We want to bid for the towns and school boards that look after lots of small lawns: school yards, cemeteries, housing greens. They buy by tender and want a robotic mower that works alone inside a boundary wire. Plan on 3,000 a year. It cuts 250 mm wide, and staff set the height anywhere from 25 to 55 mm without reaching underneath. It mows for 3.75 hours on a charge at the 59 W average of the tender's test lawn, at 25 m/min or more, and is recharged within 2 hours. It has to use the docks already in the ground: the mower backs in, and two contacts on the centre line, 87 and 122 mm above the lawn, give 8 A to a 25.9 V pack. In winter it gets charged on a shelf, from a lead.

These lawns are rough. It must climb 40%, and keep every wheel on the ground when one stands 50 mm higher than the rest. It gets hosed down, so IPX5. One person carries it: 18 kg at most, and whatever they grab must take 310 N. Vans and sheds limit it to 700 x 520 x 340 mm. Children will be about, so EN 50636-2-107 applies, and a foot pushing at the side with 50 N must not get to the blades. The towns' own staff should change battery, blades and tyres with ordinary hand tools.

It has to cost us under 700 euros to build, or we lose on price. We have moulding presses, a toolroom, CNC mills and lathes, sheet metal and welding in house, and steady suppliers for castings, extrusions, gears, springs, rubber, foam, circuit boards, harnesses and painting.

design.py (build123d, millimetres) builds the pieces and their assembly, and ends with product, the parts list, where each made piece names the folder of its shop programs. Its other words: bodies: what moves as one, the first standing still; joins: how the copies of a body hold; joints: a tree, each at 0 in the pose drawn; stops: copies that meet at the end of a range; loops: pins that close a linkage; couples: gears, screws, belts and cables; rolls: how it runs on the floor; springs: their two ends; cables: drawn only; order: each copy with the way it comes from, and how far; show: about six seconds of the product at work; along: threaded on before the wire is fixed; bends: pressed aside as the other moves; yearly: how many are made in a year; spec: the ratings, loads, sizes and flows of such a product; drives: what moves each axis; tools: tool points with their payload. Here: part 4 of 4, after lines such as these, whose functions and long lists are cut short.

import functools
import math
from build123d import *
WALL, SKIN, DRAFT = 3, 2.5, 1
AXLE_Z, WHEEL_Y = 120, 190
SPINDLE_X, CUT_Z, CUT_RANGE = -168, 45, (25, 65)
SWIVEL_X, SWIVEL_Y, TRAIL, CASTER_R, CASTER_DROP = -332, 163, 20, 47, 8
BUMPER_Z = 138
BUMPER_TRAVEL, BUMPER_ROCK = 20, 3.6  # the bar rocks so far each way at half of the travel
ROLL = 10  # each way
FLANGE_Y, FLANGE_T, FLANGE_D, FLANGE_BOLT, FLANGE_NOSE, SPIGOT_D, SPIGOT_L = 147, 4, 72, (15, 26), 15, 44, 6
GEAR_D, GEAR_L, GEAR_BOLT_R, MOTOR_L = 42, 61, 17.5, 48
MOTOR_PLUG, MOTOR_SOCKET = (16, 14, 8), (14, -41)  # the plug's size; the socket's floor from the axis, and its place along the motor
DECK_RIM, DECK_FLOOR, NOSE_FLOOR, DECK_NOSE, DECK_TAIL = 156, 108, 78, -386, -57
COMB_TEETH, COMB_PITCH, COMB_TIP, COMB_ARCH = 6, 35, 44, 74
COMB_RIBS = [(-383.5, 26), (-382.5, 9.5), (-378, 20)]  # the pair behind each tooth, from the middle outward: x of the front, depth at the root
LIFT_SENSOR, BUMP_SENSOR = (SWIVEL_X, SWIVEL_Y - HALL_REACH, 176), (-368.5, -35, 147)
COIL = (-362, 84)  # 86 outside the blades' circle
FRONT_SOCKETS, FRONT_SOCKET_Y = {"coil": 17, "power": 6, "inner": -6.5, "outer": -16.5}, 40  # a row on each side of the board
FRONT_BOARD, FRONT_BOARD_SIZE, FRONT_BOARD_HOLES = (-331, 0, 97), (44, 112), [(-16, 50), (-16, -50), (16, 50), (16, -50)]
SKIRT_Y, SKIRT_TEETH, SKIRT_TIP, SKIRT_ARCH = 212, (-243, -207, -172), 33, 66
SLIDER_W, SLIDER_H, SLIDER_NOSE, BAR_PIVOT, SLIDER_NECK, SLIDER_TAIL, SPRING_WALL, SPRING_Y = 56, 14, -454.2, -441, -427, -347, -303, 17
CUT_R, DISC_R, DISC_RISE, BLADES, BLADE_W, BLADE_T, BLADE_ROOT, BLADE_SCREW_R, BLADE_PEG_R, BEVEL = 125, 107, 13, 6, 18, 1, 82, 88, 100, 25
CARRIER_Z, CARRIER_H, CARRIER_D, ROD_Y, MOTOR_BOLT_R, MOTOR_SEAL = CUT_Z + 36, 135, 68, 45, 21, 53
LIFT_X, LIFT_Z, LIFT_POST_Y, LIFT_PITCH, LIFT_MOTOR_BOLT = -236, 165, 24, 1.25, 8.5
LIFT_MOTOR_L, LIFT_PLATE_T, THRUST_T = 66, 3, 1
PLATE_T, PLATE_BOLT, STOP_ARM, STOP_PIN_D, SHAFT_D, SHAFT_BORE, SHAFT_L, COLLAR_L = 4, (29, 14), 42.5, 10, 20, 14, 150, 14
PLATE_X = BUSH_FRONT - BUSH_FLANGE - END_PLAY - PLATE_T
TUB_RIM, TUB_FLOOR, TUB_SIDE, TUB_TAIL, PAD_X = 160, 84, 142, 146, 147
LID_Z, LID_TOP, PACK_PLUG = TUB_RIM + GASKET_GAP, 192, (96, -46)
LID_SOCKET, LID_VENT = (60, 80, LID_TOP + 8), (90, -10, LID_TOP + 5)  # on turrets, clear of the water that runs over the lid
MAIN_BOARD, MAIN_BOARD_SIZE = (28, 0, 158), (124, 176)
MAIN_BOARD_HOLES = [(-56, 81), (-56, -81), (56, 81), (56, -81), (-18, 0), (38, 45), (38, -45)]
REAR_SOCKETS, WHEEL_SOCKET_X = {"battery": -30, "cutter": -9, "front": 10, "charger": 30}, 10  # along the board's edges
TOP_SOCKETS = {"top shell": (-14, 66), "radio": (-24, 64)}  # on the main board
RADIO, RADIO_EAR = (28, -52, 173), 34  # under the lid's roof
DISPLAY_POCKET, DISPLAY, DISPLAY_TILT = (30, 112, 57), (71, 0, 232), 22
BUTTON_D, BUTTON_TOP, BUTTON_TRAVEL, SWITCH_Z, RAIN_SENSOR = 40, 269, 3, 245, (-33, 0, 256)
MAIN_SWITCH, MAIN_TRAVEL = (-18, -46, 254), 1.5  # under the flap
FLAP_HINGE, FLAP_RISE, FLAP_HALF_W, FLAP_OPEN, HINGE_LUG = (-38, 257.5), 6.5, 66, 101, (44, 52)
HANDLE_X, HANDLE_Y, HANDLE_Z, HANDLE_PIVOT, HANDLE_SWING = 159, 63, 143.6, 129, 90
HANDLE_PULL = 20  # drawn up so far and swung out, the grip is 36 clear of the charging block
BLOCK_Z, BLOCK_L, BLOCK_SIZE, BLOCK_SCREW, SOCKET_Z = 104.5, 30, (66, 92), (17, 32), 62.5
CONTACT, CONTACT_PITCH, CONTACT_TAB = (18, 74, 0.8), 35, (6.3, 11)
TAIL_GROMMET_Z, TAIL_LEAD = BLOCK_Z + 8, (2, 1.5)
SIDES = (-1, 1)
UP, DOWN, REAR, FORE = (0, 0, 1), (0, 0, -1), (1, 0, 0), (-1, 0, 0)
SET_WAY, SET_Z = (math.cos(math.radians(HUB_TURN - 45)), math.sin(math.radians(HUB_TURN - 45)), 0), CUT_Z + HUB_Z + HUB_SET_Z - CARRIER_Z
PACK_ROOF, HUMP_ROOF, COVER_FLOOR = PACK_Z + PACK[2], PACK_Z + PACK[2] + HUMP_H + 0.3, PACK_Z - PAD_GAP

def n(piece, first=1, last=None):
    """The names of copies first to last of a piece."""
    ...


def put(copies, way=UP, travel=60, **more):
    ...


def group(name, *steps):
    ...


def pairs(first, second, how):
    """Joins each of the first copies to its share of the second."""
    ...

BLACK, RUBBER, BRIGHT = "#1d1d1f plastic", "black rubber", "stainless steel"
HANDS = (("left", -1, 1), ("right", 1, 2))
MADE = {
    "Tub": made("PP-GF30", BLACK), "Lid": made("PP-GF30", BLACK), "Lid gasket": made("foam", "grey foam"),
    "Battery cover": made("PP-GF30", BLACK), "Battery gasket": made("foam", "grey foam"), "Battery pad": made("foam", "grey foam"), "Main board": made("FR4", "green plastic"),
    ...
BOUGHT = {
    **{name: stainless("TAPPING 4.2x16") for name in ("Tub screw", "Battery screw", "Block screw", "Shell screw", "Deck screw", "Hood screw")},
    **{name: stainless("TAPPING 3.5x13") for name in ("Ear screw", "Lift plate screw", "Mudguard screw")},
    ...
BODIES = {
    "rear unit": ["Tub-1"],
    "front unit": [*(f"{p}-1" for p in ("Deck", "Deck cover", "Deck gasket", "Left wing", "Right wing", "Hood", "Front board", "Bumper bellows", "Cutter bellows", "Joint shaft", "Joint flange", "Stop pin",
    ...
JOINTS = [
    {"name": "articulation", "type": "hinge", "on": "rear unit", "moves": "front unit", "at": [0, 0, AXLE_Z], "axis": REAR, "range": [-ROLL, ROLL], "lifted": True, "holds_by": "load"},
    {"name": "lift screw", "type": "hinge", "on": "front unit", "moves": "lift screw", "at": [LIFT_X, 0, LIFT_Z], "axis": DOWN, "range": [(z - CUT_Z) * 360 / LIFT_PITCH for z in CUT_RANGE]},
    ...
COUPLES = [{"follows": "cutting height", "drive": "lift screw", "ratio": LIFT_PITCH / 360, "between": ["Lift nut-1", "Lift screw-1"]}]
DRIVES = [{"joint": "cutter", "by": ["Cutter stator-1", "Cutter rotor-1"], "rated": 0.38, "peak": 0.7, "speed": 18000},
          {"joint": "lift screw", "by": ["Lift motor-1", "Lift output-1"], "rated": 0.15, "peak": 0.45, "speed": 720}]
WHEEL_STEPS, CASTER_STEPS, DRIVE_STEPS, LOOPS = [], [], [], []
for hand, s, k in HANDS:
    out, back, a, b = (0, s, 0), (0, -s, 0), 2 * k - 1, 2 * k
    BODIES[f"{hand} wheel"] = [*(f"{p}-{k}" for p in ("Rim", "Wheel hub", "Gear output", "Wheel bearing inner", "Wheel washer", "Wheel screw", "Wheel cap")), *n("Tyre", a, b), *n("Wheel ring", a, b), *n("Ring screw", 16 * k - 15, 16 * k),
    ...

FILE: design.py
FRONT_STEPS = [
    put(["Deck-1"]), put(n("Deck screw seal", 1, 16), UP, 70), put(n("Stem bush", 1, 2), DOWN, 20), put(n("Stem bush", 3, 4), UP, 20),
    group("joint", put(["Joint flange-1"]), put(["Joint shaft-1"], REAR, 20), put(["Stop pin-1"], REAR, 10)), put(["Joint O-ring-1"], REAR, 10), put(["@joint"], REAR, 20),
    put(n("Joint bolt", 1, 4), REAR, 30), {"put": n("Joint bolt seal", 1, 4), "path": [[-14, 0, 0], [0, 0, 70]]}, {"put": n("Joint nut", 1, 4), "path": [[-14, 0, 0], [0, 0, 70]]},
    put(["Nose weight-1"], UP, 110), put(n("Weight washer", 1, 2), UP, 90), put(n("Weight screw", 1, 2), UP, 90),
    put(n("Wire coil", 1, 2), UP, 90), put(n("Coil ring", 1, 2), UP, 90), put(["Front board-1"], UP, 90), put(n("Front board screw", 1, 4), UP, 90), put(n("Guide rod", 1, 2), UP, 40),
    group("slider", put(["Bumper slider-1"]), put(["Bumper magnet-1"], UP, 10), put(n("Bumper spring", 1, 2), REAR, 40), put(["Bumper bellows-1"], FORE, 80)),
    put(["@slider"], FORE, 150), put(n("Slider stop screw", 1, 2), DOWN, 40),
    group("height drive", put(["Lift plate-1"]), put(["Lift motor-1", "Lift output-1"], DOWN, 30), put(n("Lift motor screw", 1, 2), UP, 15), put(["Thrust washer-1"], UP, 20), put(["Lift screw-1"], UP, 20), put(["Lift set screw-1"], REAR, 12)),
    put(["@height drive"], UP, 80), put(["Lift plate screw-1"], UP, 30), *CASTER_STEPS, put(n("Hall switch", 1, 4), UP, 30), put(n("Hall screw", 1, 4), UP, 30),
    group("carrier", put(["Carrier-1"]), put(["Lift nut-1"], DOWN, 30), put(["Home magnet-1"], DOWN, 10), put(["Motor O-ring-1"], UP, 150), put(["Cutter stator-1", "Cutter rotor-1"], UP, 170),
          put(["Motor cooler-1"], DOWN, 30), put(n("Cutter motor screw", 1, 4), DOWN, 30)),
    put(["Cutter bellows-1"], DOWN, 90), {"put": ["Upper tie-1"], "in_place": "tied"}, put(["@carrier"], UP, 220), {"put": ["Lower tie-1"], "in_place": "tied"},
    group("deck cover", put(["Deck cover-1"]), put(["Deck gasket-1"], DOWN, 60)), put(["@deck cover"], UP, 170), put(n("Peg sleeve", 1, 2), UP, 15),
    put(["Left wing-1"], (0, -1, 0), 170), put(["Right wing-1"], (0, 1, 0), 170), put(n("Wing screw", 1, 8), DOWN, 30), put(n("Deck screw", 1, 8), DOWN, 30), put(n("Ear screw", 1, 2), DOWN, 30),
    put(["Hub-1"], DOWN, 30), put(["Spindle screw-1"], DOWN, 20), put(["Hub set screw-1"], SET_WAY, 32),
    group("disc", put(["Disc-1"]), put(n("Blade insert", 1, BLADES), DOWN, 15), put(n("Blade", 1, BLADES), DOWN, 10), put(["Blade ring-1"], DOWN, 10), put(n("Blade screw", 1, BLADES), DOWN, 20)),
    put(["@disc"], DOWN, 40), put(["Hub plate-1"], DOWN, 25), put(n("Hub screw", 1, 4), DOWN, 30),
    put(["Bumper bar-1"], UP, 60), put(["Slider washer-1"], DOWN, 30), put(["Slider screw-1"], DOWN, 40), put(n("Bumper strap", 1, 2), DOWN, 50), put(["Bumper base-1"], DOWN, 30), put(n("Bumper screw", 1, 2), DOWN, 40),
]

ORDER = [
    put(["Tub-1"]), put(n("Tub screw seal", 1, 8), UP, 80), put(n("Block screw seal", 1, 2), REAR, 30), put(["Battery plug-1"], DOWN, 40), put(["Plug nut-1"], UP, 70), put(["Tail grommet-1"], REAR, 20),
    group("charger", put(["Charging block-1"]), put(n("Charging plate", 1, 2), REAR, 20), put(["Charging socket-1"], REAR, 15)), put(["@charger"], REAR, 30), put(n("Block screw", 1, 2), FORE, 22),
    group("handle", put(["Handle-1"]), put(n("Handle arm", 1, 2), DOWN, 30), *(put(n("Handle pin", k), (0, s, 0), 16) for _, s, k in HANDS)), put(["@handle"], UP, 50),
    put(n("Handle nut", 1, 2), DOWN, 50), *(put(n("Handle screw", k), (0, s, 0), 30) for _, s, k in HANDS),
    put(["Joint boot-1"], DOWN, 120), put(["Joint bush-1"], FORE, 45), put(["Shaft O-ring-1"], FORE, 15), {"put": ["Joint bush-2"], "path": [[38, 0, 0], [0, 0, 70]]}, *DRIVE_STEPS,
    group("front unit", *FRONT_STEPS), put(["@front unit"], FORE, 170), {"put": ["Joint collar-1"], "path": [[20, 0, 0], [0, 0, 70]]}, put(["Collar screw-1"], UP, 40),
    {"put": ["Collar clip-1"], "path": [[8, 0, 0], [0, 0, 70]]},
    put(["Main board-1"], UP, 30), put(n("Main board screw", 1, len(MAIN_BOARD_HOLES)), UP, 20),
    group("lid", put(["Lid-1"]), put(["Lid socket-1", "Vent plug-1"], UP, 20), put(["Socket nut-1"], DOWN, 20), put(["Radio-1"], DOWN, 30), put(n("Radio screw", 1, 2), DOWN, 20),
          put(["Lid gasket-1"], DOWN, 90)),
    put(["@lid"], UP, 90), put(n("Tub screw", 1, 8), DOWN, 30), put(["Shell plug-1"], UP, 20),  # lid and shell are plugged in on their long leads before they are lowered
    group("top", put(["Top shell-1"]), put(["Stop switch-1", "Stop plunger-1"], UP, 50), put(["Switch nut-1"], DOWN, 30), put(["Stop button-1"], UP, 20), put(["Rain sensor-1", "Shell magnet-1"], UP, 20), put(["Display-1"], UP, 40),
          put(["Main switch-1", "Main key-1"], UP, 30), put(["Main switch nut-1"], DOWN, 30),
          *(step for _, s, k in HANDS for step in (put(n("Mudguard", k), (0, s, 0), 20), put([f"Mudguard screw-{k}", f"Mudguard rear screw-{k}"], (0, -s, 0), 20)))),
    put(["@top"], UP, 120), put(n("Shell screw", 1, 4), UP, 45), group("flap", put(["Flap-1"]), put(["Flap magnet-1"], DOWN, 10)), put(["@flap"], UP, 30), put(["Flap pin-1"], (0, -1, 0), 35), put(["Flap pin-2"], (0, 1, 0), 35), put(["Trim-1"], UP, 20),
    put(["Hood-1"], UP, 200), put(n("Hood screw", 1, 2), UP, 30), *WHEEL_STEPS,
    put(["Battery-1"], DOWN, 70), group("battery cover", put(["Battery cover-1"]), put(["Battery gasket-1"], UP, 10), put(["Battery pad-1"], UP, 50)), put(["@battery cover"], DOWN, 50), put(n("Battery screw", 1, 4), DOWN, 50),
]

JOINS = [
    ["Collar clip-1", "Joint shaft-1", "snap"], ["Joint shaft-1", "Joint flange-1", "weld"], ["Stop pin-1", "Joint flange-1", "weld"], *pairs(n("Joint bush", 1, 2), ["Tub-1"], "press"), *pairs(["Joint boot-1"] * 2, n("Joint bush", 1, 2), "press"),
    *pairs([*n("Charging plate", 1, 2), "Charging socket-1"], ["Charging block-1"], "glue"), *pairs(n("Handle pin", 1, 2), ["Handle-1"], "press"), *pairs(n("Handle pin", 1, 2), n("Handle arm", 1, 2), "press"),
    ["Lid gasket-1", "Lid-1", "press"], ["Deck gasket-1", "Deck cover-1", "press"], *pairs(["Battery gasket-1", "Battery pad-1"], ["Battery cover-1"], "press"),
    *pairs([*n("Tub screw seal", 1, 8), *n("Block screw seal", 1, 2)], ["Tub-1"], "press"), *pairs(n("Deck screw seal", 1, 16), ["Deck-1"], "press"), *pairs(n("Motor plug", 1, 2), n("Wheel stator", 1, 2), "press"),
    ["Vent plug-1", "Lid-1", "snap"], ["Tail grommet-1", "Tub-1", "snap"], ["Flap magnet-1", "Flap-1", "glue"],
    *pairs(n("Flap pin", 1, 2), ["Top shell-1"], "press"), *pairs(["Trim-1", "Display-1", "Rain sensor-1", "Shell magnet-1"], ["Top shell-1"], "glue"), ["Stop button-1", "Stop plunger-1", "glue"],
    *pairs(n("Wheel bearing outer", 1, 2), n("Wheel flange", 1, 2), "press"), *pairs(n("Lip seal", 1, 2), n("Wheel flange", 1, 2), "press"),
    *pairs(n("Wheel bearing inner", 1, 2), n("Gear output", 1, 2), "press"), *pairs(n("Wheel cap", 1, 2), n("Rim", 1, 2), "snap"),
    *pairs([*n("Stem bush", 1, 4), *n("Guide rod", 1, 2), *n("Coil ring", 1, 2), *n("Stem cap", 1, 2), "Bumper bellows-1", "Cutter bellows-1"], ["Deck-1"], "press"),
    *pairs(n("Wire coil", 1, 2), n("Coil ring", 1, 2), "press"), *pairs(["Upper tie-1", "Lower tie-1"], ["Cutter bellows-1"], "clamp"),
    *pairs(n("Peg sleeve", 1, 2), ["Deck cover-1"], "press"), *pairs(n("Peg sleeve", 1, 2), ["Hood-1"], "press"),
    ["Lift nut-1", "Carrier-1", "press"], ["Home magnet-1", "Carrier-1", "glue"], ["Bumper magnet-1", "Bumper slider-1", "glue"],
    *pairs(n("Blade insert", 1, BLADES), ["Disc-1"], "press"),
    *pairs(n("Caster stem", 1, 2), n("Caster fork", 1, 2), "weld"), *pairs(n("Stem magnet", 1, 2), n("Caster stem", 1, 2), "glue"), *pairs(n("Caster tread", 1, 2), n("Caster core", 1, 2), "overmould"),
    *pairs(n("Caster bearing outer", 1, 4), n("Caster core", 1, 2), "press"),
    *pairs(n("Wheel screw", 1, 2), n("Gear output", 1, 2), "glue"), *pairs(n("Axle screw", 1, 2), n("Caster axle", 1, 2), "glue"), ["Spindle screw-1", "Cutter rotor-1", "glue"],  # threadlocker, which a key undoes
]

def cable(d, *way):
    """A cable along corners, which are rounded; the name of a body says what carries the corners after it."""
    corners, through = [], []
    for item in way:
        if isinstance(item, str):
            body = item
        else:
            corners.append((body, Vector(*item)))
    for k, (body, p) in enumerate(corners):
        legs = [(b - a).normalized() for (_, a), (_, b) in zip(corners[max(k - 1, 0):k + 1], corners[max(k, 1):k + 2])]
        reach = 3.3 * d * math.tan(math.radians(legs[0].get_angle(legs[-1])) / 2)
        ends = [(p - legs[0] * reach, legs[0]), (p + legs[-1] * reach, legs[-1])] if reach > 0.01 else [(p, legs[0])]
        through += [[body, [round(v, 1) for v in at], [round(v, 3) for v in heading]] for at, heading in ends]
    return {"d": d, "finish": RUBBER, "through": through}


def rear_plug(name, x, shift=0):
    """The last corners of a lead that rises at x behind the main board."""
    return [(at, REAR_SOCKETS[name] + shift, PLUG_Z) for at in (x, MAIN_BOARD[0] + MAIN_BOARD_SIZE[0] / 2 - 4)]


def top_plug(name, z):
    """The last corners of a lead that comes along at z under the lid, and drops into its socket on the main board."""
    return [(*TOP_SOCKETS[name], at) for at in (z, PLUG_Z - 2)]


def shell_lead(z, x):
    """The first corners of a lead from the shell's plug: a loop at z, which lets the shell be lifted 120 and laid aside, and which comes back along x."""
    return [(LID_SOCKET[0], LID_SOCKET[1] + 9, z), (LID_SOCKET[0], 126, z), (x, 126, z)]


def front_plug(name, side, z):
    """The last corners of a lead that comes along at z, and drops into its socket on the front board."""
    return [(FRONT_BOARD[0] + FRONT_SOCKETS[name], side * FRONT_SOCKET_Y, at) for at in (z, FRONT_BOARD[2] + 4)]


# Rails
#   VBAT   25.9 V, 11 A rated, 21.5 A peak: the battery, through its own protection, the 30 A plug, J1 and the 20 A fuse F1, which bears that peak for hours.
#          The dock charges it with 8 A through the plates, J2, the 10 A fuse F2 and two back-to-back MOSFETs (0.5 W each), which are open until the processor has seen the dock's
#          voltage and a pack between 0 and 45 C. The monitor U9 reads the pack's voltage and the charging current.
#   VCTL   25.9 V, 0.4 A: pack or dock, through a diode each, the 1.5 A fuse F3 and the main switch. Switched off, the pack gives under 0.1 mA, and no motor can be fed.
#   VMOT   25.9 V, 10.4 A rated, 21.2 A peak: VBAT through two 50 A MOSFETs side by side, which ramp up in 3 ms and charge the capacitors with 6 A. It feeds every driver.
#   +5V    3 A: U1 from VCTL, for display, radio, beeper, stop latch, gate buffers and the motors' Hall sensors.
#   +3V3   0.8 A: U2 from +5V, for processor, monitor and tilt sensor. The front board makes its own from VCTL (U4, 1 A) for its processor, amplifier and switches.
# Stop: the switch clears the latch U8 within 11 ms; so do a broken lead and switching on. Without the processor, the latch then opens VMOT and, as a second channel,
#   turns all high sides off and all low sides on, which brakes blade and wheels. The processor reads switch and latch, tests VMOT's switch by its voltage, and sets the latch
#   again only after the PIN and a start on the display; BZ1 then sounds before the blade turns.
# Loads and sensors, in the order of their cables; the Mini-Fit plugs have 13 A contacts
#   battery (two leads and two contacts a pole) and its thermistor: the blind-mate plug, J1. Charging plates: J2; the 10 A socket for winter charging hangs on their spare tabs.
#   left and right wheel motor (2 A, 4.6 A peak) with Hall sensors: three 30 A MOSFET half bridges each, at J3 and J4.
#   cutter motor (6.2 A, 11.4 A peak) with Hall sensors, whose supply its thermal cut-out opens: the same at J5, through the joint's shaft. Its arch rolls with the carrier.
#   front board (VCTL, VMOT through the 1 A fuse F4, serial link): J6 to its J1, through the joint's shaft.
#   the lid's socket: J7. Radio: J8. From the shell's plug: display, stop switch, main switch and rain sensor.
#   height motor (0.15 A, limited to 0.6 A) and its encoder: the front board's U2 at J2.
#   home and bumper switch: its J3 and J4. Lift switches: J5 and J6. Boundary coils: its band-pass amplifier U3 at J7 and J8.
# The two cables through the shaft are threaded with bare crimp contacts; their housings are clipped on afterwards.
PLUG_Z, SHAFT_END, TAB_X = MAIN_BOARD[2] + 6.5, PLATE_X - 5 + SHAFT_L, PAD_X + BLOCK_L - CONTACT_TAB[1]
TAB_Y, WHEEL_PLUG_X, HALL_Z = CONTACT[1] / 2 + 1.5 * CONTACT[2], MAIN_BOARD[0] + WHEEL_SOCKET_X, LIFT_SENSOR[2] + 3
MINUS_Z, PLUS_Z = (TAIL_GROMMET_Z + s * TAIL_LEAD[1] for s in SIDES)
MOTOR_PLUG_X, MOTOR_PLUG_Y, ARCH_Z = MOTOR_SOCKET[0] + MOTOR_PLUG[0], FLANGE_Y - SPIGOT_L - GEAR_L + MOTOR_SOCKET[1], CARRIER_Z + CARRIER_H + 22
PACK_LEADS = [(2.4, -4.6), (2.4, -2.1), (1.5, 0), (2.4, 2.1), (2.4, 4.6)]  # diameter and place: two of 16 AWG for each pole, and the thermistor's
SOCKET_LEAD_X, LOW_TAB_Z, HIGH_TAB_Z = PAD_X + 1.3, *(BLOCK_Z + s * CONTACT_PITCH / 2 for s in SIDES)
SOCKET_LEADS = [[(1.2, LOW_TAB_Z), (TAB_Y, LOW_TAB_Z), (TAB_Y, HIGH_TAB_Z)], [(1.2, LOW_TAB_Z), (TAB_Y, LOW_TAB_Z)]]  # 18 AWG, along the tub's pad to a tab each
CABLES = [
    *(cable(d, "rear unit", *((PACK_PLUG[0], PACK_PLUG[1] + shift, z) for z in (HUMP_ROOF + 9, 135)), (113, REAR_SOCKETS["battery"] + shift, 145), *rear_plug("battery", 113, shift)) for d, shift in PACK_LEADS),
    *(cable(2, "rear unit", (PAD_X + 8, s * 1.2, SOCKET_Z), (SOCKET_LEAD_X, s * 1.2, SOCKET_Z), *((SOCKET_LEAD_X, s * y, z) for y, z in way), (TAB_X, s * TAB_Y, way[-1][1])) for s, way in zip(SIDES, SOCKET_LEADS)),
    cable(2.5, "rear unit", (TAB_X, TAB_Y, BLOCK_Z + CONTACT_PITCH / 2), (157, TAB_Y, BLOCK_Z + CONTACT_PITCH / 2), (157, TAB_Y, BLOCK_Z - 4), (157, TAIL_LEAD[0], PLUS_Z), (128, TAIL_LEAD[0], PLUS_Z),
          (110, REAR_SOCKETS["charger"] - 1.5, PLUS_Z), *rear_plug("charger", 110, -1.5)),
    cable(2.5, "rear unit", (TAB_X, -TAB_Y, BLOCK_Z - CONTACT_PITCH / 2), (157, -TAB_Y, BLOCK_Z - CONTACT_PITCH / 2), (157, -TAIL_LEAD[0], MINUS_Z), (132, -TAIL_LEAD[0], MINUS_Z),
          (132, REAR_SOCKETS["charger"] + 1.5, MINUS_Z), (112, REAR_SOCKETS["charger"] + 1.5, MINUS_Z), *rear_plug("charger", 112, 1.5)),
    *(cable(5, "rear unit", (MOTOR_PLUG_X, s * MOTOR_PLUG_Y, AXLE_Z), (47, s * MOTOR_PLUG_Y, AXLE_Z), (47, s * 70, AXLE_Z), (WHEEL_PLUG_X, s * 116, AXLE_Z), (WHEEL_PLUG_X, s * 116, PLUG_Z), (WHEEL_PLUG_X, s * 84, PLUG_Z)) for s in SIDES),
    cable(6, "carrier", (SPINDLE_X + 10, 0, CARRIER_Z + WALL + 76), (SPINDLE_X + 10, 0, 200), (SPINDLE_X + 10, 0, ARCH_Z), (-110, -2.8, ARCH_Z), "front unit", (-110, -2.8, AXLE_Z), (SHAFT_END - 20, -2.8, AXLE_Z),
          "rear unit", (120.5, -2.8, AXLE_Z), *rear_plug("cutter", 120.5)),
    cable(4.5, "front unit", *front_plug("power", 1, 126)[::-1], (-262, 58.5, 126), (-128, 58.5, 126), (-92, 3.5, AXLE_Z), (SHAFT_END - 20, 3.5, AXLE_Z), "rear unit", (114, 3.5, AXLE_Z), *rear_plug("front", 114)),
    cable(4, "rear unit", (*LID_SOCKET[:2], LID_SOCKET[2] - 10), (*LID_SOCKET[:2], 176.5), (LID_SOCKET[0], 4, 176.5), (TOP_SOCKETS["top shell"][0], 4, 176.5), *top_plug("top shell", 176.5)),
    cable(3, "rear unit", (RADIO[0] + 20, RADIO[1] + 22, 182), (RADIO[0] + 20, -10, 182), (TOP_SOCKETS["radio"][0], -10, 182), *top_plug("radio", 182)),
    cable(3, "rear unit", *shell_lead(215, 22), (22, 30, 215), (DISPLAY[0], 30, 215), (DISPLAY[0], 30, DISPLAY[2])),
    cable(3, "rear unit", *shell_lead(208, -22), (-22, 0, 208), (0, 0, 208), (0, 0, SWITCH_Z - 25)),
    cable(3, "rear unit", *shell_lead(211.5, -28), (-28, -20, 211.5), (*MAIN_SWITCH[:2], 211.5), (*MAIN_SWITCH[:2], MAIN_SWITCH[2] - 20)),
    cable(2, "rear unit", *shell_lead(218, RAIN_SENSOR[0]), (*RAIN_SENSOR[:2], 218), (*RAIN_SENSOR[:2], RAIN_SENSOR[2] - 10)),
    cable(3, "front unit", *((x, 0, LIFT_Z - LIFT_MOTOR_L + 7) for x in (LIFT_X - 12.2, -268)), (-268, -FRONT_SOCKET_Y, 121), *front_plug("power", -1, 121)),
    cable(2, "front unit", (LIFT_X + 4, LIFT_POST_Y + 4.5, LIFT_Z + 6), (LIFT_X + 4, 36, LIFT_Z + 6), (LIFT_X + 4, 36, 147), *front_plug("inner", 1, 147)),
    cable(2, "front unit", (BUMP_SENSOR[0] + 4.5, -FRONT_SOCKET_Y, BUMP_SENSOR[2] + 3), *front_plug("inner", -1, BUMP_SENSOR[2] + 3)),
    *(cable(2, "front unit", (SWIVEL_X - 4.5, s * 143, HALL_Z), (SWIVEL_X - 12, s * 143, HALL_Z), (SWIVEL_X - 12, s * 143, 140), *front_plug("outer", s, 140)) for s in SIDES),
    *(cable(1.2, "front unit", (COIL[0], s * COIL[1] + lead, DECK_FLOOR + WALL + 25), (COIL[0], s * COIL[1] + lead, 143), *((x, y + lead, z) for x, y, z in front_plug("coil", s, 143))) for s in SIDES for lead in SIDES),
]

product = {
    "name": "Robotic lawn mower",
    "yearly": 3000,
    "pieces": {**{name: {"folder": name.lower().replace(" ", "_"), **piece} for name, piece in MADE.items()}, **BOUGHT},
    "bodies": BODIES,
    "joins": JOINS,
    "joints": JOINTS,
    "stops": [{"joint": "articulation", "at": s * ROLL, "between": ["Stop pin-1", "Tub-1"]} for s in SIDES] + [
        {"joint": "bumper", "at": 0, "between": ["Bumper slider-1", "Slider stop screw-1"]}, {"joint": "bumper", "at": BUMPER_TRAVEL, "between": ["Bumper slider-1", "Deck-1"]},
        *({"joint": "bumper rock", "at": s * BUMPER_ROCK, "between": [f"Bumper strap-{k}", "Deck-1"]} for _, s, k in HANDS),
        *({"joint": "handle.slide", "at": at, "between": ["Handle arm-1", "Handle screw-1"]} for at in (0, HANDLE_PULL)),
        *({"joint": "handle.turn", "at": at, "between": ["Handle arm-1", "Tub-1"]} for at in (0, HANDLE_SWING)), {"joint": "stop button", "at": BUTTON_TRAVEL, "between": ["Stop button-1", "Top shell-1"]},
        {"joint": "flap", "at": 0, "between": ["Flap-1", "Top shell-1"]}, {"joint": "flap", "at": FLAP_OPEN, "between": ["Flap-1", "Top shell-1"]}],
    "loops": LOOPS,
    "couples": COUPLES,
    "drives": DRIVES,
    "tools": [{"on": "Disc-1", "at": [SPINDLE_X, 0, CUT_Z], "payload_kg": 0}],
    "springs": [{"copy": f"Bumper spring-{k}", "from": ["slider", [SLIDER_TAIL, s * SPRING_Y, BUMPER_Z]], "to": ["front unit", [SPRING_WALL, s * SPRING_Y, BUMPER_Z]]} for _, s, k in HANDS],
    "bends": [["Bumper bellows-1", "Bumper bar-1"], ["Cutter bellows-1", "Carrier-1"], ["Cutter bellows-1", "Disc-1"]],
    "rolls": {"along": FORE, "wheels": [wheel for hand, _, k in HANDS for wheel in ([f"{hand} wheel", *n("Tyre", 2 * k - 1, 2 * k)], [f"{hand} caster wheel", *n("Caster tread", k)])]},
    "cables": CABLES,
    "order": ORDER,
    "show": [
        {"move": {"flap": 70}, "seconds": 0.7},
        {"move": {"flap": 0, "lift screw": (CUT_RANGE[0] + 5 - CUT_Z) * 360 / LIFT_PITCH, "cutter": 720, "left caster.turn": 180, "right caster.turn": -180}, "seconds": 1},
        {"move": {"roll": 600, "cutter": 4320}, "seconds": 2, "steady": True},
        {"move": {"bumper": BUMPER_TRAVEL * 0.75, "cutter": 4680}, "seconds": 0.3},
        {"move": {"bumper": 0, "roll": 300, "cutter": 6480, "left caster.turn": 0, "right caster.turn": 0, "lift screw": (CUT_RANGE[1] - 5 - CUT_Z) * 360 / LIFT_PITCH}, "seconds": 1.2},
        {"move": {"stop button": BUTTON_TRAVEL}, "seconds": 0.3},
        {"move": {"stop button": 0, "handle.slide": HANDLE_PULL}, "seconds": 0.3},
        {"move": {"articulation": ROLL / 2, "handle.turn": 75}, "seconds": 0.5},
        {"move": {"articulation": 0, "handle.turn": 0}, "seconds": 0.4},
        {"move": {"handle.slide": 0}, "seconds": 0.2},
    ],
    "spec": {"size": [635, 464, 300], "grams": 15800, "volts": 25.9, "watts": 59, "run_hours": 3.75, "ip": 5,
             "loads": [{"on": "Handle-1", "newtons": 310, "way": UP, "at": [HANDLE_X, 0, HANDLE_Z + 28]},  # twice the weight, along the handle's arms
                       {"on": "Right wing-1", "newtons": 50, "way": [0, -1, 0], "at": [SKIRT_TEETH[1], SKIRT_Y, SKIRT_TIP + 2]},  # a foot against the skirt
                       {"on": "Deck-1", "newtons": 108, "way": REAR, "at": [COMB_RIBS[0][0] + 2, COMB_PITCH / 2, COMB_TIP + 2]}]},  # the drives push one tooth of the comb against a stone
}
